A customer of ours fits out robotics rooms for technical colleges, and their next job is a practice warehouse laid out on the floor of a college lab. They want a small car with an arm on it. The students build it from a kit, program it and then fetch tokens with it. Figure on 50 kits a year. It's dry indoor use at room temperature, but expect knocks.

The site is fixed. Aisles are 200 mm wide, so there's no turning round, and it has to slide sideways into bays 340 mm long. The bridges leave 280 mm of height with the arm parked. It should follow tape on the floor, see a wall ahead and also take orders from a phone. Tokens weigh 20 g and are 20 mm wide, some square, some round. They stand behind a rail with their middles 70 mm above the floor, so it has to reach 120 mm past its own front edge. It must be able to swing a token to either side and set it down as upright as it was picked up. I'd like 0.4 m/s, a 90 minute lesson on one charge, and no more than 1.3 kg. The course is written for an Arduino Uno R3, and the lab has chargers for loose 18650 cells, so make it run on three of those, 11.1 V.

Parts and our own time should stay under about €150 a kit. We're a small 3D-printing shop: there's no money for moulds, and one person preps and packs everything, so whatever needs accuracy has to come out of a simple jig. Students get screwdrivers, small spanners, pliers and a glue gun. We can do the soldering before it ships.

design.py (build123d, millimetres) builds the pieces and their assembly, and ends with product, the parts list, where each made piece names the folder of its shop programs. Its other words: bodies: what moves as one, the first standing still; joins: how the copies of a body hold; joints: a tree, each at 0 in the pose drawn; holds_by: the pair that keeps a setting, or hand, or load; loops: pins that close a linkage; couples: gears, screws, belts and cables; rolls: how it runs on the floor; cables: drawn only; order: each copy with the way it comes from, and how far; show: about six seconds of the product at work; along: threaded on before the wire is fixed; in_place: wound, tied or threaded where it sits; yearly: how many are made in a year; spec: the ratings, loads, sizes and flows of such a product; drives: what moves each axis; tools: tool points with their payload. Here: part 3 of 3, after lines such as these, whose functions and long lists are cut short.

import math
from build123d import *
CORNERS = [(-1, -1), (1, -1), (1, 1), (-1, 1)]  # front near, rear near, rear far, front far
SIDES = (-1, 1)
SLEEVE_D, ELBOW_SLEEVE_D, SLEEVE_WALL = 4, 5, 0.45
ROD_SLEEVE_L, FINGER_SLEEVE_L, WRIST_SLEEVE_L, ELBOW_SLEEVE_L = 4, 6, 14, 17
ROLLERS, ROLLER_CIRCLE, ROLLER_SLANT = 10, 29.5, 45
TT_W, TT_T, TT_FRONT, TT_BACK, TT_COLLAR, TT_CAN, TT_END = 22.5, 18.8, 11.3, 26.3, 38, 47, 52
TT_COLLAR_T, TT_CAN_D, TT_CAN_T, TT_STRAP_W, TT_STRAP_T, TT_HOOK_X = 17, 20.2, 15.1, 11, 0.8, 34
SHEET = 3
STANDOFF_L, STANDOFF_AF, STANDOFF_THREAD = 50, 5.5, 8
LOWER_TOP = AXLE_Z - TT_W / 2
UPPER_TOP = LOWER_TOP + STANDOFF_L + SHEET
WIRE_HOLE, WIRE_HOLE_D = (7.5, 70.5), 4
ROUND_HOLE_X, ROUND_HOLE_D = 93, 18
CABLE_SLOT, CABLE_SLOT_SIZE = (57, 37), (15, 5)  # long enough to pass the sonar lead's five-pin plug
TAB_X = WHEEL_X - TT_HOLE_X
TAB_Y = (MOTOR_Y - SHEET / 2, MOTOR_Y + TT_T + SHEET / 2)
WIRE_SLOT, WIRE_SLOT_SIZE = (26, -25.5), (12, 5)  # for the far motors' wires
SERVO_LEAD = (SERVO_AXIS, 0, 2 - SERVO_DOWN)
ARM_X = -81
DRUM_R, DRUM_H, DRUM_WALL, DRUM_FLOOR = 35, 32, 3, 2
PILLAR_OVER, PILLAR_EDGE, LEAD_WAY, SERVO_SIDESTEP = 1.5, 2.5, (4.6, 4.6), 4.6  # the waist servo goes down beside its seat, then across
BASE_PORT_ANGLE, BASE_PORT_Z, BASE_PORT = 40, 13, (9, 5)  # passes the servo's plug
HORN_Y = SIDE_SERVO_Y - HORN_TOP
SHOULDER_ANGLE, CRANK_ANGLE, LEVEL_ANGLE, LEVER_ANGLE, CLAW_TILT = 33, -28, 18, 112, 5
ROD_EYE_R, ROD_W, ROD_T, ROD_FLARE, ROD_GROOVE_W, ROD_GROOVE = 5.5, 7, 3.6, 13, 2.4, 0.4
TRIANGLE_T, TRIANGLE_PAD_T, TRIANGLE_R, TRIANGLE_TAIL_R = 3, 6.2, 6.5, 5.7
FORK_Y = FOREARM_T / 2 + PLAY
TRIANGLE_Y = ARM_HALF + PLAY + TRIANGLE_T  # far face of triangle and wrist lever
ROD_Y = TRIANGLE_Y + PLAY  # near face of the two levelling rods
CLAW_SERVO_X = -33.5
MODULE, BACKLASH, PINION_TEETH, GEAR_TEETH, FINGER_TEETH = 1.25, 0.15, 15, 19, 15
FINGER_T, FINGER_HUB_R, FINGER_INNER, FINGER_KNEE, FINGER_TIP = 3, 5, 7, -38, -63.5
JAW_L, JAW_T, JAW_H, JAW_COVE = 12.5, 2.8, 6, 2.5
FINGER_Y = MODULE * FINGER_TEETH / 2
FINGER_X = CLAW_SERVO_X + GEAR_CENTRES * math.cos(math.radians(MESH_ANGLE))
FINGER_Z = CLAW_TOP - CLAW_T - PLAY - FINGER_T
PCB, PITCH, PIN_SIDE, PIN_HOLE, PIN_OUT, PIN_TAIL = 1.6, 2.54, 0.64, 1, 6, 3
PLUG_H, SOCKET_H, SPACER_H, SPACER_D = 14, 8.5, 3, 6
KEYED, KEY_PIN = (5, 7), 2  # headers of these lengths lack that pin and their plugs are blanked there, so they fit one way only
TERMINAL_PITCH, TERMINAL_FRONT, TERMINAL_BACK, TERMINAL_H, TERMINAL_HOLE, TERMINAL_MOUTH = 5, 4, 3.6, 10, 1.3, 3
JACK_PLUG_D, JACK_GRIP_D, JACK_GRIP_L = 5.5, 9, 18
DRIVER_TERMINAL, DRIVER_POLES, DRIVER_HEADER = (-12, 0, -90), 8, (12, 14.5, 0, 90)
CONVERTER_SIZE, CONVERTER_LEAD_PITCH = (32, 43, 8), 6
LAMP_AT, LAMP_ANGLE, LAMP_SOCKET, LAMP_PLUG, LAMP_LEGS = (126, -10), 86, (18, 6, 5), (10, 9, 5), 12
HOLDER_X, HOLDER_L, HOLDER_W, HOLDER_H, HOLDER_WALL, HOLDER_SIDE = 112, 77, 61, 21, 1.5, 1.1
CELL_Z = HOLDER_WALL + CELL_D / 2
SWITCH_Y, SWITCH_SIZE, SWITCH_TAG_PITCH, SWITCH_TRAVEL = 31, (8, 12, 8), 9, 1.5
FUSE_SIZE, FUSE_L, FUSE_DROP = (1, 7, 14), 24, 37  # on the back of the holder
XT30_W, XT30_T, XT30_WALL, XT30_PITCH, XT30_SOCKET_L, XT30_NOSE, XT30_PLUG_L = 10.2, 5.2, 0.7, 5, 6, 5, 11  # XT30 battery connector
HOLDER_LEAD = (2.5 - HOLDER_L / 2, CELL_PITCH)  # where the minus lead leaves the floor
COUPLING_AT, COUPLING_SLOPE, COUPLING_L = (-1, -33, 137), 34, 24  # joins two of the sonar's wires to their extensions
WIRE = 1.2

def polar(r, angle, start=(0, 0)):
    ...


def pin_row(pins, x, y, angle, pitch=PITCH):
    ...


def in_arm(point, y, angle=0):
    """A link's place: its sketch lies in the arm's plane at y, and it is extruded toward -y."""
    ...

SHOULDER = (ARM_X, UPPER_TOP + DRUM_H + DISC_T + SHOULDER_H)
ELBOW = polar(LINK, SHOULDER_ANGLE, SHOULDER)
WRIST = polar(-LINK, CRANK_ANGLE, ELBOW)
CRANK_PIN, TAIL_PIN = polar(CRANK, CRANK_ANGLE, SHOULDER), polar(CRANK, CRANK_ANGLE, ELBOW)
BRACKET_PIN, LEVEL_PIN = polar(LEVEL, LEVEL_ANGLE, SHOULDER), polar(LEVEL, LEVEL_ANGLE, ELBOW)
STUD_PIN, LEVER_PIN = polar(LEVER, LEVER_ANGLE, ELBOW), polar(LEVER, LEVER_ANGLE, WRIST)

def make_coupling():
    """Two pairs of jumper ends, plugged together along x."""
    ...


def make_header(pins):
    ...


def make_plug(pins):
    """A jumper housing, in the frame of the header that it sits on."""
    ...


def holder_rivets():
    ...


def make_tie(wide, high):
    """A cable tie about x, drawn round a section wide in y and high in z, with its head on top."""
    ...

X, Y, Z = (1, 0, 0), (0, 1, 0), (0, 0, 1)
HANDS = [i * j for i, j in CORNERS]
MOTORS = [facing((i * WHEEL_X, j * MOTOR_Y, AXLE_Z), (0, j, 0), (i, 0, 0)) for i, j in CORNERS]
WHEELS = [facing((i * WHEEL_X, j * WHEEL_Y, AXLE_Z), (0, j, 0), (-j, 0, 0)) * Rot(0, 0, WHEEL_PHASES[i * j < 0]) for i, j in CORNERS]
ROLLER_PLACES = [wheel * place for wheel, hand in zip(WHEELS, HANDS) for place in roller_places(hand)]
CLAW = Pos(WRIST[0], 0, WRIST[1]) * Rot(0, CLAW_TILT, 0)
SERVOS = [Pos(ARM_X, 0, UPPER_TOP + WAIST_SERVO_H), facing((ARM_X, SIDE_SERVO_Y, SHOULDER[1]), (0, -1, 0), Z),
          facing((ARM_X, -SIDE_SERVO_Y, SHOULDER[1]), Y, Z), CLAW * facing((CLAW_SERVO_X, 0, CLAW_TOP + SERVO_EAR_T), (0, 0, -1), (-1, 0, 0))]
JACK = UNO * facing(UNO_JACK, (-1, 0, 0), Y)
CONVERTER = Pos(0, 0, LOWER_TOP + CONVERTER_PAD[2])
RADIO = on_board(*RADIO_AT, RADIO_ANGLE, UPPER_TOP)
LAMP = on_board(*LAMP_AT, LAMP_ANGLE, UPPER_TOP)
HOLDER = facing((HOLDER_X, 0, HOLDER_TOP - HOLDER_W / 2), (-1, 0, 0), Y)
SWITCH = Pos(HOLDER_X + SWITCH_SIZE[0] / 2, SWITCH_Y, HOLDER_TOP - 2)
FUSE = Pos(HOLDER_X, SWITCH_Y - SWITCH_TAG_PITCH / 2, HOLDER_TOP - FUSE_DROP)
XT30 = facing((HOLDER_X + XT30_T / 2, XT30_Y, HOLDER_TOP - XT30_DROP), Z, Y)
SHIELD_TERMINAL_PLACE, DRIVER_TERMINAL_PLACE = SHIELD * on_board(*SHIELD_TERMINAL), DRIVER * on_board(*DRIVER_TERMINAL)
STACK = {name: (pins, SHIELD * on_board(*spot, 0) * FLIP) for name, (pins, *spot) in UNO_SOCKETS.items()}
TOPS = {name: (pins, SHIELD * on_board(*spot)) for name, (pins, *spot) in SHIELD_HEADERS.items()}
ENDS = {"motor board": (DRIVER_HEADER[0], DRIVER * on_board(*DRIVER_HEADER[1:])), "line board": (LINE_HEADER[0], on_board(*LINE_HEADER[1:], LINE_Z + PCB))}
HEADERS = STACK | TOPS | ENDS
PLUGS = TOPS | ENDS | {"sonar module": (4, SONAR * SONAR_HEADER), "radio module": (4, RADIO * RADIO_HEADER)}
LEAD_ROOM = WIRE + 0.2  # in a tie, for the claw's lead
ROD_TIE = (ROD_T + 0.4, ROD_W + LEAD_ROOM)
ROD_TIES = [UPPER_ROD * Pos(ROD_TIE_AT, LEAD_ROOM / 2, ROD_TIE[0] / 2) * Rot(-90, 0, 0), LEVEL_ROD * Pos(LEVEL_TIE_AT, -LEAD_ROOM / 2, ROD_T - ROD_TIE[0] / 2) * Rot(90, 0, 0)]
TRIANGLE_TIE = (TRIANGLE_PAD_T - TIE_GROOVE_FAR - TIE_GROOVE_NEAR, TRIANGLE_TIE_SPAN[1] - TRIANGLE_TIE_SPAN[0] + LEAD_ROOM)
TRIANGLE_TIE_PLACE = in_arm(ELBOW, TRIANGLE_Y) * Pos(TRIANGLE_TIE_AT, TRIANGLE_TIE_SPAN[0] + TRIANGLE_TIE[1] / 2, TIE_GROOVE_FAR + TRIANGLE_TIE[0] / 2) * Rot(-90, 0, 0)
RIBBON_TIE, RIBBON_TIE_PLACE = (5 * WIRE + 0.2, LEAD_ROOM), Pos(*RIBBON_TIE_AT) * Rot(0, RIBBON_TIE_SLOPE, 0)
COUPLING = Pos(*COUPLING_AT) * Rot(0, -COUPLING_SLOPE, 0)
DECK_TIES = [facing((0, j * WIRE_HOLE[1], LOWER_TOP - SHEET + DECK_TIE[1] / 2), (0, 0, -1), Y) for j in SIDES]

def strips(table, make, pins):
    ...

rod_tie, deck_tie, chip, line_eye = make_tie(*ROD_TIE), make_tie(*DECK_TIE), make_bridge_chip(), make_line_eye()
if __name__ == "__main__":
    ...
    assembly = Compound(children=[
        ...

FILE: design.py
        *strips(HEADERS, make_header, 8),  # Header 8 pins
        *strips(HEADERS, make_header, 10),  # Header 10 pins
        *strips(HEADERS, make_header, 12),  # Header 12 pins
        *strips(PLUGS, make_plug, 2),  # Plug 2 pins
        *strips(PLUGS, make_plug, 3),  # Plug 3 pins
        *strips(PLUGS, make_plug, 4),  # Plug 4 pins
        *strips(PLUGS, make_plug, 5),  # Plug 5 pins
        *strips(PLUGS, make_plug, 7),  # Plug 7 pins
        *strips(PLUGS, make_plug, 8),  # Plug 8 pins
        *strips(PLUGS, make_plug, 12),  # Plug 12 pins
        COUPLING * make_coupling(),  # Lead coupling-1
        *[place * rod_tie for place in ROD_TIES],  # Rod tie
        TRIANGLE_TIE_PLACE * make_tie(*TRIANGLE_TIE),  # Triangle tie-1
        RIBBON_TIE_PLACE * make_tie(*RIBBON_TIE),  # Ribbon tie-1
        *[place * deck_tie for place in DECK_TIES],  # Deck tie
    ])


# The product

BLUE, WHITE, GREY, BLACK = "#0cb0dc plastic", "#d5dfe4 plastic", "#76828a plastic", "black plastic"
TT = "yellow TT gear motor with side strap, ratio 1:48, 3-6 V, 1 A at stall, 0.08 N m, double shaft"
SG90 = "hobby servo micro 9 g SG90, plastic gears, 5 V 0.7 A, 0.15 N m"
DRIVER_NAME = "L9110S four-channel motor driver module, 2.5-12 V, 0.8 A a channel, 1.5 A peak"
HOLDER_NAME = "battery holder 3 x 18650, 77 x 61 x 21, leads, 11.1 V"
SWITCH_NAME = "latching push switch 12 x 8, torch type, heavy contacts, 14 V 6 A, solder tags"
RACE_NAME = "thin section ball bearing 6708 ZZ, 40 x 50 x 6, 2.2 kN"
WHEEL_NAMES = ["front near wheel", "rear near wheel", "rear far wheel", "front far wheel"]
NEAR, FAR, BELOW, FRONT = (0, -1, 0), Y, (0, 0, -1), (-1, 0, 0)


def printed(name, finish, material="PLA"):
    return {name: {"folder": name.lower().replace(" ", "_"), "material": material, "finish": finish}}


def bought(name, material, finish, grams, **more):
    return {"bought": name, "material": material, "finish": finish, "grams": grams, **more}


def thread(male, d, pitch, start, end):
    return {"male": male, "d": d, "pitch": pitch, "from": [0, 0, start], "to": [0, 0, end]}


def some(name, *numbers):
    return [f"{name}-{n}" for n in numbers]


def strip_name(kind, table, key):
    pins = table[key][0]
    return f"{kind} {pins} pins-{[name for name in table if table[name][0] == pins].index(key) + 1}"


def header(key):
    return strip_name("Header", HEADERS, key)


def plug(key):
    return strip_name("Plug", PLUGS, key)


def spot(place, *point):
    return [round(v, 3) for v in (place * Pos(*point)).position]


def way(place, *direction):
    return [round(v, 5) for v in (place * Pos(*direction)).position - place.position]


def put(copies, side=None, travel=20):
    return {"put": copies if isinstance(copies, list) else [copies], **({"from": list(side), "travel": travel} if side else {})}


def wheel_plates(k):
    return [f"Wheel {part} {'right' if HANDS[k] > 0 else 'left'}-{k // 2 + 1}" for part in ("face", "back")]


def wheel_rollers(k):
    return range(k * ROLLERS + 1, (k + 1) * ROLLERS + 1)


def wheel_steps(k):
    (face, back), out, three = wheel_plates(k), way(WHEELS[k], 0, 0, 1), range(3 * k + 1, 3 * k + 4)
    steps = [put(back), put(f"Wheel hub-{k + 1}", out, 25), put(face, out), put(some("Screw cup", *three), out, 5), put(some("Wheel screw", *three), out, 30)]
    for n in wheel_rollers(k):
        steps += [put(f"Roller-{n}", way(ROLLER_PLACES[n - 1], 1, 0, 0), 15), put(f"Roller pin-{n}", way(ROLLER_PLACES[n - 1], 0, 0, -1), 40)]
    return [{"group": WHEEL_NAMES[k], "steps": steps}, put("@" + WHEEL_NAMES[k], out), put(f"Hub screw-{k + 1}", out, 35)]


def motor_steps(k):
    out = (0, CORNERS[k][1], 0)
    steps = [put(some("Motor tab", 2 * k + 1, 2 * k + 2), BELOW, 30), put([f"{part}-{k + 1}" for part in ("Gearbox", "Motor can", "Motor end cap", "Motor strap", "Motor shaft")], Z, 30)]
    for n in (2 * k + 1, 2 * k + 2):
        steps += [put(f"Motor screw-{n}", out, 35), put(f"Motor nut-{n}", (0, -out[1], 0), 6)]
    return steps


def servo_steps(n, side, travel=25):
    return [put([f"Servo case-{n}", f"Servo output-{n}"], side, travel), put(some("Servo screw", 2 * n - 1, 2 * n), side, 10)]


def pivot_steps(n, side):
    return [put(f"Rod sleeve-{n}", side, 6), put(f"Pivot screw-{n}", side, 12)]


def hinge(name, on, moves, at, axis, **more):
    return {"name": name, "type": "hinge", "on": on, "moves": moves, "at": list(at), "axis": list(axis), **more}


def pivot(point, y=0):
    return [point[0], y, point[1]]


CLAW_UP, CLAW_DOWN = way(CLAW, 0, 0, 1), way(CLAW, 0, 0, -1)
SERVO_DRIVE = {"rated": 0.05, "peak": 0.15, "speed": 500}

# Supply rails
#   11.1 V: three protected 18650 cells, then the 6 A switch, a fuse that holds 3.8 A and the XT30 connector, to the converter and to the Uno's jack.
#     1 A when driving, 3.4 A with every motor stalled on low cells (9.6 V).
#   Drive 5 V, 8 A and 12 A for a moment: from the converter to the shield's terminal, and from there through a resettable fuse in each outlet.
#     1.7 A when driving, 5.7 A all stalled, 8.1 A while all wheels reverse and all servos start. Nothing else feeds this rail, so the switch cuts all drives.
#   Logic 5 V, 0.11 A: from the Uno's own regulator, or from USB while the switch is off. It shares only its ground with the drive rail.
# Loads, their drivers and their cables
#   four TT motors, 0.7 A each at stall behind an L9110S bridge (0.8 A, 1.5 A peak), with a red and a black wire from the motor board's terminal;
#     the board takes eight signals (D2 to D8, D11) and two pairs of supply wires from the shield, each fused at 1.5 A
#   waist, shoulder, elbow and claw SG90, 0.7 A each at stall, each fused at 0.75 A: driver and potentiometer in the case, a three-wire lead to D13, D12, D10 and D9;
#   line board, 0.1 A: six wires, A0 to A3.  Lamp, 10 mA: two wires.  Both on the drive rail, fused at 0.2 A
#   sonar, 15 mA: four wires, A4 and A5.  Radio, 40 mA: four wires, D0 and D1.  Both on the logic rail
# The plugs for line board, sonar and radio are keyed at the shield; its other plugs do no harm if they are turned round
WIRE_COLOURS = {"red": "#b02430", "black": "#16161a", "orange": "#d08a48", "brown": "#54281c", "yellow": "#c8b84c", "green": "#1a8c64",
                "blue": "#1c4ca0", "violet": "#4c3c90", "white": "#c8ccd8", "grey": "#687080", "pink": "#e0a088"}
SERVO_COLOURS, POWER_WIRE, DRIVE_WIRE = ("brown", "red", "orange"), 1.5, 2


def end(body, place, point, out):
    """Where a wire leaves its terminal, and the way in which it does."""
    return body, Vector(spot(place, *point)), Vector(way(place, *out))


def plug_ends(key, *pins):
    count, place = PLUGS[key]
    return [end("chassis", place, (*pin_row(count, 0, 0, 0)[n - 1], PITCH + PLUG_H), Z) for n in pins]


def servo_ends(k, body, order=1, out=X):
    return [end(body, SERVOS[k], (SERVO_LEAD[0], order * j * WIRE, SERVO_LEAD[2]), out) for j in (-1, 0, 1)]


def mouths(place, poles, *numbers):
    return [end("chassis", place, (pin_row(poles, 0, 0, 0, TERMINAL_PITCH)[n - 1][0], -TERMINAL_FRONT, TERMINAL_MOUTH), NEAR) for n in numbers]

def motor_tabs(k):
    return [end("chassis", MOTORS[k], (2.5 - TT_END, j * (TT_STRAP_W / 2 + 1.5), (TT_T + TT_CAN_T) / 2 + 1), Z) for j in SIDES]


def via(body, *points, across=Y, along=None):
    return [(body, Vector(p), Vector(across).normalized(), along) for p in points]


def loom(colours, starts, stations, ends, d=WIRE):
    """Wires that run side by side from their own terminals through common stations to their own terminals."""
    wires = []
    for k, (colour, first, last) in enumerate(zip(colours, starts, ends)):
        points = [first[1], *(p + across * (k - (len(colours) - 1) / 2) * d for body, p, across, along in stations), last[1]]
        legs = [(b - a).normalized() for a, b in zip(points, points[1:])]
        ways = [first[2], *(Vector(station[3]) if station[3] else a + b for station, a, b in zip(stations, legs, legs[1:])), -last[2]]
        through = [[body, [round(v, 2) for v in p], [round(v, 3) for v in w.normalized()]] for body, p, w in zip([first[0], *(s[0] for s in stations), last[0]], points, ways)]
        wires.append({"d": d, "finish": WIRE_COLOURS[colour] + " plastic", "through": through})
    return wires


def in_tie(body, place, high, along=X):
    return via(body, spot(place, 0, 0, (high - LEAD_ROOM) / 2), along=way(place, *along))


def to_motor(k):
    """From above the lower deck's tab, in under its tie, and up to the motor."""
    i, j = CORNERS[k]
    return (via("chassis", (i * 1.3, j * 78, LOWER_TOP + 8), across=X, along=BELOW) + via("chassis", (i * 1.3, j * WIRE_HOLE[1], LOWER_TOP + LEAD_ROOM / 2), across=X, along=(0, -j, 0))
            + via("chassis", (i * 5.5, j * 61.5, LOWER_TOP + 5.5), across=(1, 0, i)))


def converter_ends(j, high=0.5):
    """Plus and minus."""
    return [end("chassis", CONVERTER, (i * CONVERTER_LEAD_PITCH / 2, j * CONVERTER_SIZE[1] / 2, high * CONVERTER_SIZE[2]), (0, j, 0)) for i in (1, -1)]


def xt30_ends(z, out):
    """Plus and minus."""
    return [end("chassis", XT30, (i * XT30_PITCH / 2, 0, z), out) for i in (1, -1)]


def to_sonar(side):
    """Down through the deck's slot, and over the housing to the plug; side is the wire's place in the bundle."""
    return (via("chassis", (-CABLE_SLOT[0] - side * WIRE, -CABLE_SLOT[1], UPPER_TOP - SHEET / 2), across=FRONT, along=(-0.4, 0, -1))
            + via("chassis", *[(x, y - side * WIRE, z) for x, y, z in ((-68, -28, 59), (-80, -12, 46), (-93, -2, 54), (-101, 0, 71))], across=(0, -1, 0)))


C = "chassis"
CELL_PLUS, CELL_MINUS = end(C, HOLDER * holder_rivets()[1], (0, 0, 0.3), Z), end(C, HOLDER, (*HOLDER_LEAD, CELL_Z - 6.5), BELOW)
FUSE_TABS = [end(C, FUSE, (FUSE_SIZE[0], 0, j * FUSE_L / 2), (0, 0, j)) for j in SIDES]
SWITCH_TAGS = [end(C, SWITCH, (0, j * SWITCH_TAG_PITCH / 2, -SWITCH_SIZE[2] - 3), BELOW) for j in SIDES]
CABLES = [
    *loom(SERVO_COLOURS, servo_ends(0, C), via(C, (-69, 0, UPPER_TOP + 3.5), along=(1, 0.1, 0.1)) + via(C, (-61, 10, 86), across=(-1, 0.3, 0))
          + via(C, (*polar(DRUM_R - DRUM_WALL / 2, BASE_PORT_ANGLE, (ARM_X, 0)), UPPER_TOP + BASE_PORT_Z), across=(-1, 1, 0), along=(*polar(1, BASE_PORT_ANGLE + 10), 0))
          + via(C, (-44, 26, 96), (-28, 24, 101), (-12, 22, 107), (-3, 18, 120), (9, 12, 131), across=(0, 1, 0.6)), plug_ends("waist", 1, 2, 3)),
    *loom(SERVO_COLOURS, servo_ends(1, "turret", 1, (0.5, 0, -0.87)), via("turret", (-79, 53, 144), (-66, 56, 134), across=(1, 0, 1))
          + via(C, (-62, 56, 108), (-50, 54, 87), (-33, 55, 86), (-14, 56, 91), (-2, 48, 109), (10, 36, 126), (19, 22, 140), (21, 5, 134), across=(0, -1, 0)), plug_ends("shoulder", 1, 2, 3)),
    *loom(SERVO_COLOURS, servo_ends(2, "turret"), via("turret", (-74, -42, 156), (-57, -40, 165), across=(-0.4, 1, 0.5))
          + via(C, (-42, -36, 159), (-29, -28, 145), (-20, -14, 135), (-21, 8, 134), (-20, 30, 132), (-10, 42, 125), (0, 36, 127), (3, 18, 134), (11, -1, 131), across=(0, 1, 0.5)), plug_ends("elbow", 1, 2, 3)),
    *loom(SERVO_COLOURS[::-1], servo_ends(3, "claw", -1, (0.5, 0, -0.87)), via("claw", (-125, 1, 240.5), (-118, 4, 248), (-105, 8, 250.5), (-89, 12, 245.5)) + in_tie("upper rod", ROD_TIES[0], ROD_TIE[1], FRONT)
          + via("upper rod", (-44, 17, 219.5)) + via("triangle", (-31, 30, 216), (-14, 30, 214), (-1, 13, 210)) + in_tie("triangle", TRIANGLE_TIE_PLACE, TRIANGLE_TIE[1])
          + via("triangle", (28, 10, 201), (34, 14, 190), (30, 18, 178), (17, 19, 171)) + via("level rod", (-2, 18, 168)) + in_tie("level rod", ROD_TIES[1], ROD_TIE[1], FRONT)
          + via("level rod", (-36, 14, 147)) + via(C, (-37, 21, 133), (-30, 42, 117), (-13, 62, 110), (10, 58, 111), (21, 36, 120), (25, 10, 127), (19, -7, 125)), plug_ends("claw", 3, 2, 1)),
    *loom(("white", "violet", "blue", "green", "yellow"), plug_ends("motors", 8, 7, 6, 5, 4), via(C, (0, -27, 134), (-8, -26, 157), (-3, -26, 174), (9, -26, 180), (22, -26, 173), (28, -26, 156), across=(0, 1, 0.25))
          + via(C, spot(RIBBON_TIE_PLACE, 0, 0, 0), along=way(RIBBON_TIE_PLACE, *X)) + via(C, (57, -28, 127), (64, -31, 114)), plug_ends("motor board", 1, 2, 3, 4, 5)),
    *loom(("grey", "pink", "black"), plug_ends("motors", 3, 2, 1), via(C, (11, -19, 129), (27, -18, 137), (46, -21, 130), (61, -22, 117)), plug_ends("motor board", 6, 7, 8)),
    *loom(("pink",), plug_ends("motor supply", 2), via(C, (14, -40, 120), (18, -49, 115), (22, -53, 104), (32, -52, 100), (44, -41, 104), (57, -24, 109)), plug_ends("motor board", 9)),
    *loom(("red", "grey", "black"), plug_ends("motor supply", 3, 1, 4), via(C, (19, -33, 123), (36, -22, 126), (57, -13, 117), across=(0, 1, 0.5)), plug_ends("motor board", 10, 11, 12)),
    *loom(("red", "black"), mouths(DRIVER_TERMINAL_PLACE, DRIVER_POLES, 5, 6), via(C, (25, -34, 86), (19, -49, 85), (2, -62, 84), across=(1, -0.5, 0))
          + via(C, (-WIRE_HOLE[0], -WIRE_HOLE[1], UPPER_TOP - SHEET / 2), across=X, along=BELOW) + via(C, (0, -72, 52), across=X) + to_motor(0), motor_tabs(0)),
    *loom(("red", "black"), mouths(DRIVER_TERMINAL_PLACE, DRIVER_POLES, 7, 8), via(C, (24, -45, 86), (13, -62, 84), across=(1, -0.5, 0))
          + via(C, (WIRE_HOLE[0], -WIRE_HOLE[1], UPPER_TOP - SHEET / 2), across=X, along=BELOW) + via(C, (4, -73, 52), across=X) + to_motor(1), motor_tabs(1)),
    *[wire for k, poles, y, bow in ((2, (1, 2), 2.5, (26, -20.5, 82.5)), (3, (3, 4), -3, (25, -22.5, 85.5))) for wire in
      loom(("red", "black"), mouths(DRIVER_TERMINAL_PLACE, DRIVER_POLES, *poles), via(C, bow, across=(-1, 0, -1)) + via(C, (WIRE_SLOT[0], WIRE_SLOT[1] + y, UPPER_TOP - SHEET / 2), across=(-1, -1, 0), along=BELOW)
           + via(C, (22 + y, -14, 63), across=BELOW) + via(C, (13 + y, 25, 62), (8 + y, 64, 54), across=X) + to_motor(k), motor_tabs(k))],
    *loom(("yellow", "pink"), plug_ends("sonar", 3, 4), via(C, (-12, -22, 121), (-23, -30, 114), (-35, -38, 101), (-44, -42, 89), across=(0, -1, 0)) + to_sonar(1), plug_ends("sonar module", 2, 3)),
    *[wire for j, colour, pin, far_pin in ((1, "red", 1, 1), (-1, "green", 5, 4)) for wire in
      loom((colour,), plug_ends("sonar", pin), via(C, (4, -19 + 2 * j, 124), (16, -24 + j, 137 + j), (17, -31, 145 + j))
           + via(C, *[spot(COUPLING, i * COUPLING_L / 2, 0, j * PITCH / 2) for i in (1, -1)], along=way(COUPLING, *FRONT))
           + via(C, (-24, -34, 118 + j), (-35, -35 + j, 103), (-44, -39 + j, 89)) + to_sonar(j / 2 - 1.5), plug_ends("sonar module", far_pin))],
    *loom(("green", "yellow", "orange", "red"), plug_ends("radio module", 1, 2, 3, 4), via(C, (76, 42, 88), (72, 38, 111), (64, 32, 139), (55, 26, 149), (47, 20, 143), (44, 15, 128), (31, 10, 121), (14, 6, 124), across=(-0.5, 1, 0)),
          plug_ends("radio", 4, 3, 5, 1)),
    *loom(("red", "black", "green", "grey", "violet", "white"), plug_ends("line board", 1, 3, 4, 5, 6, 7), via(C, (104, 0, 51), (91, 0, 61))
          + via(C, (ROUND_HOLE_X - 6.5, 0, UPPER_TOP - SHEET / 2), along=Z) + via(C, (84, -3, 92), (78, -10, 106), (65, -15, 122), (44, -16, 133), (26, -18, 129)), plug_ends("line", 1, 3, 4, 5, 6, 7)),
    *loom(("red", "black"), [end(C, LAMP, (-LAMP_SOCKET[0] - LAMP_PLUG[0], j * PITCH / 2, LAMP_SOCKET[2] / 2), FRONT) for j in SIDES],
          via(C, (118, -47, 82), (101, -48, 83), (86, -42, 83), (83, -22, 82), (79, -4, 85), (71, 4, 101), (45, 2, 119), (12, -6, 124), across=Z), plug_ends("lamp", 2, 1)),
    *loom(("red",), [CELL_PLUS], via(C, (105, 49, 124), (115, 44, 116)), SWITCH_TAGS[1:], POWER_WIRE),
    *loom(("red",), SWITCH_TAGS[:1], [], FUSE_TABS[1:], POWER_WIRE),
    *loom(("red",), FUSE_TABS[:1], via(C, (114, 23, 86.5), along=NEAR), xt30_ends(0, BELOW)[:1], POWER_WIRE),
    *loom(("black",), [CELL_MINUS], via(C, (HOLDER_X, HOLDER_LEAD[0], CELL_MINUS[1].Z), along=X) + via(C, (119, -26, 88.5), (122.5, -8, 89), (122, 9, 90), (116, 14, 93)), xt30_ends(0, BELOW)[1:], POWER_WIRE),
    *loom(("red", "black"), xt30_ends(XT30_SOCKET_L + XT30_PLUG_L, Z), via(C, (120, 19, 124), (122, 32, 113), (116, 46, 98), (96, 48, 92), (74, 52, 90), (50, 46, 90), across=(-1, 0, -1))
          + via(C, (TAB_X - 2, TAB_Y[0] - 3, UPPER_TOP - SHEET / 2), across=FRONT, along=BELOW) + via(C, (28, 27, 58), (14, 27, 50), (3, 27.5, 38), across=(-1, 0, 1)), converter_ends(1, 0.3), POWER_WIRE),
    *loom(("red", "black"), converter_ends(1, 0.7), via(C, (-2, 27, 40), (-14, 27, 52), (-30, 26, 60), across=(-1, 0, -1)) + via(C, (-TAB_X - 3, TAB_Y[0] - 3, UPPER_TOP - SHEET / 2), across=FRONT, along=Z)
          + via(C, (-37, 38, 83), (-25, 59, 81), (-9, 66, 84), across=(-1, 1, 0)), [end(C, JACK, (i * POWER_WIRE / 2, 0, JACK_GRIP_L), Z) for i in (1, -1)], POWER_WIRE),
    *loom(("red", "black"), converter_ends(-1), via(C, (0, -27.5, 38), (-6, -16, 52), (-24, 12, 60), across=FRONT) + via(C, (-TAB_X + 3, TAB_Y[0] - 5, UPPER_TOP - SHEET / 2), across=FRONT, along=Z)
          + via(C, (-27, 28, 94), (-13, 24, 98), across=(-1, -1, 0)), mouths(SHIELD_TERMINAL_PLACE, 2, 1, 2), DRIVE_WIRE),
]

product = {
    "name": "Mecanum wheel car with a four-servo arm",
    "yearly": 50,
    "pieces": {
        "Deck": {"folder": "deck", "material": "acrylic", "finish": "#9a7a58 plastic"},
        "Motor tab": {"folder": "motor_tab", "material": "acrylic", "finish": "#9a7a58 plastic"},
        **printed("Wheel face right", WHITE), **printed("Wheel face left", WHITE), **printed("Wheel back right", WHITE), **printed("Wheel back left", WHITE),
        **printed("Wheel hub", GREY, "PETG"), **printed("Screw cup", "#9aa8b2 plastic"), **printed("Roller", GREY),
        **printed("Base", BLUE), **printed("Waist hub", BLUE), **printed("Turret", BLUE), **printed("Upper arm", BLUE), **printed("Crank", "#0a8a5a plastic"), **printed("Forearm", BLUE),
        **printed("Triangle", BLUE), **printed("Rod", BLUE), **printed("Wrist lever", BLUE), **printed("Claw plate", BLUE), **printed("Near finger", BLUE),
        **printed("Far finger", BLUE), **printed("Finger gear", BLUE), **printed("Pinion", BLUE), **printed("Sonar housing", BLACK), **printed("Sensor guard", BLACK),
        **printed("Holder bracket", BLACK),
        "Shield": {"folder": "shield", "material": "FR4", "finish": "#141c3a plastic"},
        "Line board": {"folder": "line_board", "material": "FR4", "finish": "#2a2e3c plastic"},
        "Gearbox": bought(TT, "ABS", "#c8a812 plastic", 11),
        "Motor can": bought(TT, "steel", "zinc steel", 15),
        "Motor end cap": bought(TT, "PA6", BLACK, 2),
        "Motor strap": bought(TT, "PC", "#c4c6c0 plastic", 0.4, flexible=True),
        "Motor shaft": bought(TT, "PA6", "white plastic", 1),
        "Servo case": bought(SG90, "PC", "#101c78 plastic", 8.3),
        "Servo output": bought(SG90, "PA6", "white plastic", 0.3),
        "Servo horn": bought("single horn for SG90, 21 splines", "PA6", "white plastic", 0.3),
        "Bearing outer ring": bought(RACE_NAME, "bearing steel", "ground steel", 14.5),
        "Bearing inner ring": bought(RACE_NAME, "bearing steel", "ground steel", 8.5),
        **{name: bought(f"spacer tube {d} x {SLEEVE_WALL}, {length} long, brass", "brass", "brass", round(0.012 * (d - SLEEVE_WALL) * length, 2)) for name, (d, length) in {
            "Rod sleeve": (SLEEVE_D, ROD_SLEEVE_L), "Finger sleeve": (SLEEVE_D, FINGER_SLEEVE_L), "Wrist sleeve": (SLEEVE_D, WRIST_SLEEVE_L), "Elbow sleeve": (ELBOW_SLEEVE_D, ELBOW_SLEEVE_L)}.items()},
        # A worn roller is cut off; its pin is then gripped in the middle and pushed out through the back
        "Roller pin": bought("model axle 2 x 34, knurled at one end, steel", "steel", "steel", 0.84),
        "Jaw pad": bought("self-adhesive rubber grip strip 13 x 9 x 1", "rubber", BLUE, 0.14),
        "Uno": bought("Arduino Uno R3 controller module, 7-12 V at the jack, 5 V logic", "FR4", "#12306a paint", 25),
        "Jack plug": bought("DC plug 5.5 x 2.1, 12 V 2 A", "PVC", BLACK, 3),
        "Converter": bought("UBEC step-down converter module in a shrink sleeve, with leads, 7-25 V in, 5 V 8 A out, 12 A peak, short-circuit and thermal cut-out", "FR4", BLACK, 21),
        "Sonar": bought("HC-SR04 ultrasonic range sensor module, right-angle header, 5 V 15 mA", "FR4", "aluminium", 8.5),
        "Radio": bought("HC-06 Bluetooth module in a shrink sleeve, 5 V 40 mA", "FR4", BLACK, 3.5),
        "Line eye": bought("TCRT5000 reflective infrared sensor, leaded", "PC", BLACK, 0.3),
        "Lamp": bought("red LED 5 mm, 2 V 10 mA, long legs", "epoxy", "#c8283c plastic", 0.3),
        "Lamp socket": bought("two-pole socket for a leaded lamp", "ABS", BLACK, 0.6),
        "Lamp plug": bought("two-pole keyed plug", "PA6", "#e0b040 plastic", 0.6),
        "Cell holder": bought(HOLDER_NAME, "ABS", "#1c2228 plastic", 19.6),
        "Cell contacts": bought(HOLDER_NAME, "spring steel", "nickel", 3, flexible=True),
        "Cell": bought("18650 lithium-ion cell 3.7 V 2200 mAh, with protection circuit and PTC thermistor", "steel", "#8c3220 plastic", 44),
        "Switch body": bought(SWITCH_NAME, "ABS", BLACK, 1.2),
        "Switch button": bought(SWITCH_NAME, "brass", "nickel", 0.4),
        "Fuse": bought("resettable PTC strap fuse for battery packs, 15 V, holds 3.8 A", "nickel", "#c8b060 plastic", 0.4),
        "Battery socket": bought("XT30 battery connector, socket, two poles, keyed, 15 A", "PA6", "#e0b040 plastic", 0.9),
        "Battery plug": bought("XT30 battery connector, plug, two poles, keyed, 15 A", "PA6", "#e0b040 plastic", 0.8),
        "Supply terminal": bought("terminal block, 2 poles, pcb 5.00 mm, 10 A", "PA6", "#1c62b4 plastic", 1.8),
        # A header is brass pins in a black plastic strip
        **{f"Header {n} pins": bought(f"pin header 1x{n}, 2.54 mm pitch, straight, 3 A" + ", one pin drawn as a key" * (n in KEYED), "brass", BLACK, round(0.06 * n, 2)) for n in sorted({n for n, place in (STACK | TOPS).values()})},
        "Motor board": bought(DRIVER_NAME, "FR4", "#14467a paint", 5.8),
        "Bridge chip": bought(DRIVER_NAME, "epoxy", BLACK, 0.07),
        "Motor terminal": bought(DRIVER_NAME, "PA6", "#1c62b4 plastic", 7),
        "Header 12 pins": bought(DRIVER_NAME, "brass", BLACK, 0.7),
        **{f"Plug {n} pins": bought(f"jumper plug 1x{n}, 2.54 mm pitch, crimped contacts, 3 A" + ", keyed by a blanking peg" * (n in KEYED), "PA6", BLACK, round(0.12 * n, 2))
           for n in sorted({n for n, place in PLUGS.values()})},
        "Lead coupling": bought("jumper housings, two pairs, 2.54 mm pitch", "PA6", BLACK, 0.4),
        "Board tape": bought("double-sided foam tape 20 x 44 x 3", "foam", BLACK, 0.3),
        "Converter tape": bought("double-sided foam tape 28 x 38 x 1", "foam", BLACK, 0.2),
        "Holder tape": bought("double-sided foam tape 18 x 70 x 1", "foam", BLACK, 0.2),
        **{name: bought("cable tie 2.5 x 100, nylon, 80 N", "PA6", "#d8dcdc plastic", 0.2, flexible=True) for name in ("Rod tie", "Triangle tie", "Ribbon tie", "Deck tie")},
        "Standoff": bought("hexagon standoff M3 x 50, female-female, 5.5 across flats, brass", "brass", "nickel", 10.4,
                           threads=[thread(False, 3, 0.5, 0, STANDOFF_THREAD), thread(False, 3, 0.5, STANDOFF_L, STANDOFF_L - STANDOFF_THREAD)]),
        "Spacer": bought("round spacer M3 x 3, bore 3.2, outside 6, nylon", "PA6", "white plastic", 0.07),
        "Nylon stud": bought("nylon clevis pin 4 x 12, flat head 9, grooved for a clip", "PA6", "#c8d8de plastic", 0.24),
        "Bearing screw": bought("flange head tapping screw 2 x 6.5, head 6", "steel", "zinc steel", 0.3, threads=[thread(True, 2, -0.8, 0, -6.5)]),
        **{name: bought(f"thread-forming pan head screw DIN 7500 C M3 x {length}", "steel", "zinc steel", round(0.4 + 0.045 * length, 1), threads=[thread(True, 3, -0.5, 0, -length)])
           for name, length in {"Pivot screw": 10, "Lever screw": 12, "Heel screw": 14, "Gear screw": 14, "Wrist screw": 20}.items()},
        # The deck screws get a drop of a thread lock that is safe for acrylic
        **{name: {"bought": size} for name, size in {
            "Deck screw": "ISO7045 M3x8", "Motor screw": "ISO7045 M3x30", "Motor nut": "ISO10511 M3", "Hub screw": "TAPPING 2x8", "Wheel screw": "TAPPING 2.9x25",
            "Base screw": "TAPPING 2.9x9.5", "Servo screw": "TAPPING 2x6.5", "Horn screw": "TAPPING 2x8", "Pinion screw": "TAPPING 2x6",
            "Elbow screw": "ISO7045 M4x25", "Elbow nut": "ISO10511 M4", "Lock nut": "ISO10511 M3", "Stud clip": "DIN6799 3.2", "Waist screw": "TAPPING 2x6", "Turret screw": "TAPPING 2x8",
            "Finger screw": "ISO7045 M3x14", "Board screw": "ISO7045 M3x14", "Board nut": "ISO10511 M3", "Sensor screw": "ISO7045 M3x25",
            "Sonar screw": "TAPPING 2x6", "Housing screw": "TAPPING 2.9x9.5", "Bracket screw": "TAPPING 2.9x9.5", "Holder screw": "WOOD 2.5x8"}.items()},
    },
    "bodies": {
        "chassis": ["Deck-1"],
        **{name: [*wheel_plates(k), f"Wheel hub-{k + 1}", f"Hub screw-{k + 1}", f"Motor shaft-{k + 1}", *some("Roller pin", *wheel_rollers(k)),
                  *[f"{part}-{3 * k + n}" for part in ("Screw cup", "Wheel screw") for n in (1, 2, 3)]] for k, name in enumerate(WHEEL_NAMES)},
        **{f"roller {n}": [f"Roller-{n}"] for k in range(4) for n in wheel_rollers(k)},
        "turret": ["Turret-1", "Waist hub-1", "Bearing inner ring-1", *some("Turret screw", 1, 2, 3), "Servo output-1", "Servo horn-1", "Waist screw-1",
                   "Servo case-2", "Servo case-3", *some("Servo screw", 3, 4, 5, 6), "Pivot screw-3", "Rod sleeve-3"],
        "upper arm": ["Upper arm-1", "Servo output-2", "Servo horn-2", "Horn screw-1", "Elbow sleeve-1", "Elbow screw-1", "Elbow nut-1"],
        "crank": ["Crank-1", "Servo output-3", "Servo horn-3", "Pivot screw-1", "Rod sleeve-1"],
        "push rod": ["Rod-1"],
        "forearm": ["Forearm-1", "Pivot screw-2", "Rod sleeve-2"],
        "level rod": ["Rod-2", "Rod tie-2"],
        "triangle": ["Triangle-1", "Pivot screw-4", "Rod sleeve-4", "Nylon stud-1", "Stud clip-1", "Triangle tie-1"],
        "upper rod": ["Rod-3", "Rod tie-1"],
        "claw": ["Claw plate-1", "Wrist lever-1", "Lever screw-1", "Rod sleeve-5", "Heel screw-1", "Wrist screw-1", "Wrist sleeve-1", "Servo case-4", "Servo screw-7", "Servo screw-8"],
        "pinion": ["Pinion-1", "Servo output-4", "Servo horn-4", "Pinion screw-1"],
        "near finger": ["Near finger-1", "Jaw pad-1", "Finger gear-1", "Gear screw-1", "Finger sleeve-1"],
        "far finger": ["Far finger-1", "Jaw pad-2", "Finger screw-1", "Finger sleeve-2", "Lock nut-1"],
        "button": ["Switch button-1"],
    },
    "joins": [
        *[[f"Roller pin-{n}", wheel_plates(k)[1], "press"] for k in range(4) for n in wheel_rollers(k)],
        *[[f"Servo horn-{n}", f"Servo output-{n}", "press"] for n in (1, 2, 3, 4)],  # pushed onto the spline by hand
        ["Servo horn-3", "Crank-1", "glue"], ["Servo horn-4", "Pinion-1", "glue"], ["Waist hub-1", "Bearing inner ring-1", "glue"],
        ["Elbow sleeve-1", "Upper arm-1", "press"], ["Stud clip-1", "Nylon stud-1", "clamp"],
        *[[header(key), "Shield-1", "solder"] for key in STACK | TOPS], ["Supply terminal-1", "Shield-1", "solder"],
        [header("line board"), "Line board-1", "solder"], *[[eye, "Line board-1", "solder"] for eye in some("Line eye", 1, 2, 3, 4)],
        # Pins and plugs are held by sprung contacts, and are meant to be pulled by hand
        *[[header(key), "Uno-1", "press"] for key in STACK],
        *[[plug(key), header(key), "press"] for key in TOPS | ENDS],
        [plug("sonar module"), "Sonar-1", "press"], [plug("radio module"), "Radio-1", "press"],
        ["Lamp-1", "Lamp socket-1", "press"], ["Lamp plug-1", "Lamp socket-1", "press"], ["Battery plug-1", "Battery socket-1", "press"], ["Jack plug-1", "Uno-1", "press"],
        # The tapes and pads stick by their own adhesive, where the deck's paper is peeled; the rest is hot glue
        ["Board tape-1", "Deck-2", "glue"], ["Board tape-1", "Motor board-1", "glue"], ["Holder tape-1", "Deck-2", "glue"], ["Holder tape-1", "Cell holder-1", "glue"],
        ["Converter tape-1", "Deck-1", "glue"], ["Converter tape-1", "Converter-1", "glue"], ["Jaw pad-1", "Near finger-1", "glue"], ["Jaw pad-2", "Far finger-1", "glue"],
        ["Battery socket-1", "Cell holder-1", "glue"], ["Radio-1", "Deck-2", "glue"], ["Lamp socket-1", "Deck-2", "glue"], ["Switch body-1", "Cell holder-1", "glue"], ["Fuse-1", "Cell holder-1", "glue"],
        *[[cell, "Cell holder-1", "snap"] for cell in some("Cell", 1, 2, 3)],
        ["Rod tie-1", "Rod-3", "tie"], ["Rod tie-2", "Rod-2", "tie"], ["Triangle tie-1", "Triangle-1", "tie"], ["Deck tie-1", "Deck-1", "tie"], ["Deck tie-2", "Deck-1", "tie"],
    ],
    "joints": [
        *[hinge(name, "chassis", name, spot(WHEELS[k], 0, 0, 0), Y) for k, name in enumerate(WHEEL_NAMES)],
        *[hinge(f"roller {n}", name, f"roller {n}", spot(ROLLER_PLACES[n - 1], 0, 0, 0), way(ROLLER_PLACES[n - 1], 0, 0, 1)) for k, name in enumerate(WHEEL_NAMES) for n in wheel_rollers(k)],
        hinge("waist", "chassis", "turret", (ARM_X, 0, UPPER_TOP + DRUM_H), Z, range=[-90, 90]),
        # The parallelogram ties the next two ranges together: the controller keeps shoulder less crank between -22 and 90 degrees
        hinge("shoulder", "turret", "upper arm", pivot(SHOULDER, HORN_Y), NEAR, range=[-2, 147], after={"elbow crank": 57}),
        hinge("elbow crank", "turret", "crank", pivot(SHOULDER, -HORN_Y), NEAR, range=[-4, 103], after={"shoulder": 83}),
        hinge("elbow", "upper arm", "forearm", pivot(ELBOW), NEAR),
        hinge("push rod", "crank", "push rod", pivot(CRANK_PIN, -FORK_Y - ROD_T / 2), NEAR),
        hinge("triangle", "upper arm", "triangle", pivot(ELBOW, TRIANGLE_Y - TRIANGLE_T / 2), NEAR),
        hinge("level rod", "turret", "level rod", pivot(BRACKET_PIN, ROD_Y + ROD_T / 2), NEAR),
        hinge("upper rod", "triangle", "upper rod", pivot(STUD_PIN, ROD_Y + ROD_T / 2), NEAR),
        hinge("wrist", "forearm", "claw", pivot(WRIST), NEAR),
        # The pads meet at 0; the travel below that takes up the backlash and squeezes them
        hinge("grip", "claw", "pinion", spot(CLAW, CLAW_SERVO_X, 0, FINGER_Z), CLAW_DOWN, range=[-4, 50]),
        hinge("near finger", "claw", "near finger", spot(CLAW, FINGER_X, -FINGER_Y, FINGER_Z), CLAW_UP),
        hinge("far finger", "claw", "far finger", spot(CLAW, FINGER_X, FINGER_Y, FINGER_Z), CLAW_UP),
        {"name": "power", "type": "slide", "on": "chassis", "moves": "button", "at": spot(SWITCH, 0, 0, 0), "axis": list(BELOW), "range": [0, SWITCH_TRAVEL], "holds_by": ["Switch button-1", "Switch body-1"]},
    ],
    "loops": [
        {"between": ["push rod", "forearm"], "at": pivot(TAIL_PIN, -FORK_Y - ROD_T / 2), "axis": list(NEAR)},
        {"between": ["level rod", "triangle"], "at": pivot(LEVEL_PIN, ROD_Y + ROD_T / 2), "axis": list(NEAR)},
        {"between": ["upper rod", "claw"], "at": pivot(LEVER_PIN, ROD_Y + ROD_T / 2), "axis": list(NEAR)},
    ],
    "couples": [
        {"follows": "near finger", "drive": "grip", "ratio": PINION_TEETH / GEAR_TEETH, "between": ["Finger gear-1", "Pinion-1"]},
        {"follows": "far finger", "drive": "near finger", "ratio": -1, "between": ["Far finger-1", "Near finger-1"]},
    ],
    "drives": [
        # A wheel's figures are those at the 4.2 V that its bridge leaves of the 5 V rail.
        *[{"joint": name, "by": [f"Gearbox-{k + 1}", f"Motor shaft-{k + 1}"], "rated": 0.018, "peak": 0.055, "speed": 900} for k, name in enumerate(WHEEL_NAMES)],
        *[{"joint": name, "by": [f"Servo case-{k + 1}", f"Servo output-{k + 1}"], **SERVO_DRIVE} for k, name in enumerate(("waist", "shoulder", "elbow crank", "grip"))],
    ],
    "tools": [{"on": "Claw plate-1", "at": spot(CLAW, FINGER_TIP + JAW_L / 2, 0, FINGER_Z + FINGER_T), "payload_kg": 0.02}],
    # It also drives sideways and turns on the spot, when pairs of wheels run against each other
    "rolls": {"along": list(FRONT), "wheels": [[name, *some("Roller", *wheel_rollers(k))] for k, name in enumerate(WHEEL_NAMES)]},
    "cables": CABLES,
    # The motors, converter and sonar get their wires before the upper deck goes on, and their free ends and plugs pass up through it; the order lists no wires
    "order": [
        put("Deck-1"),
        *[step for k in range(4) for step in motor_steps(k)],
        {"group": "converter", "steps": [put("Converter-1"), put("Converter tape-1", BELOW, 5)]}, put("@converter", Z, 30),
        {"group": "sonar", "steps": [put("Sonar housing-1"), put("Sonar-1", X, 25), put(some("Sonar screw", 1, 2), X, 15), put(plug("sonar module"), Z, 16)]},
        put("@sonar", Z, 40), put(some("Housing screw", 1, 2), BELOW, 12),
        {"group": "line sensor", "steps": [put("Line board-1"), put(header("line board"), Z, 5), put(some("Line eye", 1, 2, 3, 4), BELOW, 10), put("Sensor guard-1", BELOW, 5), put(some("Sensor screw", 1, 2), BELOW, 30), put(some("Spacer", 4, 5), Z, 25)]},
        put("@line sensor", BELOW, 25), put(some("Board nut", 4, 5), Z, 16), put(plug("line board"), Z, 10),
        put(some("Standoff", *range(1, 7)), Z), put(some("Deck screw", *range(1, 13, 2)), BELOW, 10),
        {"group": "upper deck", "steps": [
            put("Deck-2"), put("Base-1", Z), put(some("Base screw", 1, 2, 3), BELOW, 12),
            put(some("Spacer", 1, 2, 3), Z), put("Uno-1", Z), put(some("Board screw", 1, 2, 3), Z), put(some("Board nut", 1, 2, 3), BELOW, 8),
            {"group": "holder", "steps": [
                put(["Cell holder-1", "Cell contacts-1"]), put("Holder bracket-1", X, 5), put(some("Holder screw", 1, 2), FRONT, 30),
                put(["Switch body-1", "Switch button-1"], X, 10), put("Fuse-1", X, 5), put("Battery socket-1", X, 10), put("Holder tape-1", BELOW, 5)]},
            put("@holder", Z), put(some("Bracket screw", 1, 2), BELOW, 12)]},
        put("@upper deck", Z), put(some("Deck screw", *range(2, 13, 2)), Z, 10),
        {"put": ["Servo case-1", "Servo output-1"], "path": [[0, SERVO_SIDESTEP, 0], [0, 0, 35]]}, put(some("Servo screw", 1, 2), Z, 15),
        {"group": "bearing", "steps": [put(["Bearing outer ring-1", "Bearing inner ring-1"]), put("Waist hub-1", Z, 10)]}, put("@bearing", Z, 12), put(some("Bearing screw", 1, 2, 3), Z, 10),
        put("Servo horn-1", Z, 6), put("Waist screw-1", Z, 8), put("Turret-1", Z, 10), put(some("Turret screw", 1, 2, 3), Z, 50),
        *servo_steps(2, FAR), put("Servo horn-2", NEAR, 5),
        {"put": ["Upper arm-1"], "path": [[0, -4, 0], [0, 0, 40]]}, put("Horn screw-1", NEAR, 45),
        {"group": "crank", "steps": [put("Crank-1"), put("Servo horn-3", NEAR, 6)]},
        {"put": ["@crank"], "path": [[0, -4.6, 0], [0, 0, 60]]}, *servo_steps(3, NEAR),
        put("Forearm-1", way(in_arm(SHOULDER, 0, SHOULDER_ANGLE), *X), 30), put("Elbow sleeve-1", NEAR, 20), put("Elbow screw-1", NEAR, 30), put("Triangle-1", FAR, 15), put("Elbow nut-1", FAR, 12),
        put("Rod-1", X, 20), *pivot_steps(1, FAR), *pivot_steps(2, NEAR), put("Rod-2", X, 30), *pivot_steps(3, NEAR), *pivot_steps(4, FAR),
        {"group": "claw", "steps": [
            put("Claw plate-1"), *servo_steps(4, CLAW_UP),
            {"group": "near finger", "steps": [put("Near finger-1"), put("Jaw pad-1", FAR, 5)]}, {"group": "far finger", "steps": [put("Far finger-1"), put("Jaw pad-2", NEAR, 5)]},
            put("@near finger", CLAW_DOWN, 15), put("@far finger", CLAW_DOWN, 15), put("Finger gear-1", CLAW_DOWN, 10),
            put(some("Finger sleeve", 1, 2), CLAW_UP, 25), put(["Gear screw-1", "Finger screw-1"], CLAW_UP, 25), put("Lock nut-1", CLAW_DOWN, 8),
            {"group": "pinion", "steps": [put("Pinion-1"), put("Servo horn-4", CLAW_DOWN, 6)]}, put("@pinion", CLAW_DOWN, 10), put("Pinion screw-1", CLAW_DOWN, 8),
            put("Wrist lever-1", FAR, 10), put("Heel screw-1", FAR, 18)]},
        put("@claw", FRONT, 30), put("Wrist sleeve-1", FAR, 18), put("Wrist screw-1", FAR, 25),
        put("Nylon stud-1", NEAR, 20), put("Rod-3", FAR, 10), put("Stud clip-1", Z, 8), put("Rod sleeve-5", FAR, 6), put("Lever screw-1", FAR, 15),
        *[step for k in range(4) for step in wheel_steps(k)],
        {"group": "motor board", "steps": [put(["Motor board-1", *some("Bridge chip", 1, 2, 3, 4), header("motor board"), "Motor terminal-1"]), put("Board tape-1", BELOW, 5)]},
        put("@motor board", Z, 25),
        {"group": "shield", "steps": [put("Shield-1"), put([header(key) for key in STACK], BELOW, 5), put([header(key) for key in TOPS] + ["Supply terminal-1"], Z, 5)]},
        put("@shield", Z, 12),
        {"group": "radio", "steps": [put("Radio-1"), put(plug("radio module"), way(RADIO, 1, 0, 0), 8)]}, put("@radio", Z),
        {"group": "lamp", "steps": [put("Lamp socket-1"), put("Lamp-1", way(LAMP, 1, 0, 0), 8), put("Lamp plug-1", way(LAMP, -1, 0, 0), 6)]}, put("@lamp", Z),
        put("Jack plug-1", way(JACK, *Z), 12), put("Battery plug-1", Z, 8), put("Lead coupling-1", NEAR, 10),
        put([plug(key) for key in [*TOPS, "motor board"]], Z, 10),
        {"put": ["Rod tie-1", "Rod tie-2", "Triangle tie-1", "Ribbon tie-1", "Deck tie-1", "Deck tie-2"], "in_place": "tied"},
        {"put": some("Cell", 1, 2, 3), "path": [[-20, 0, 0], [0, 0, 65]]},
    ],
    "show": [
        {"move": {"roll": 150}, "seconds": 1.2},
        {"move": {"shoulder": 147, "elbow crank": 103, "grip": 45}, "seconds": 1.3},
        {"move": {"grip": 14}, "seconds": 0.5},
        {"move": {"shoulder": 60, "elbow crank": 20}, "seconds": 0.8},
        {"move": {"waist": 80}, "seconds": 0.6},
        {"move": {"shoulder": 140, "elbow crank": 92}, "seconds": 0.8},
        {"move": {"grip": 45}, "seconds": 0.4},
        {"move": {"shoulder": 0, "elbow crank": 0, "waist": 0, "grip": 0, "roll": 0}, "seconds": 1.4},
    ],
    "spec": {"grams": 1050, "volts": 11.1, "size": [303, 175, 246]},
}
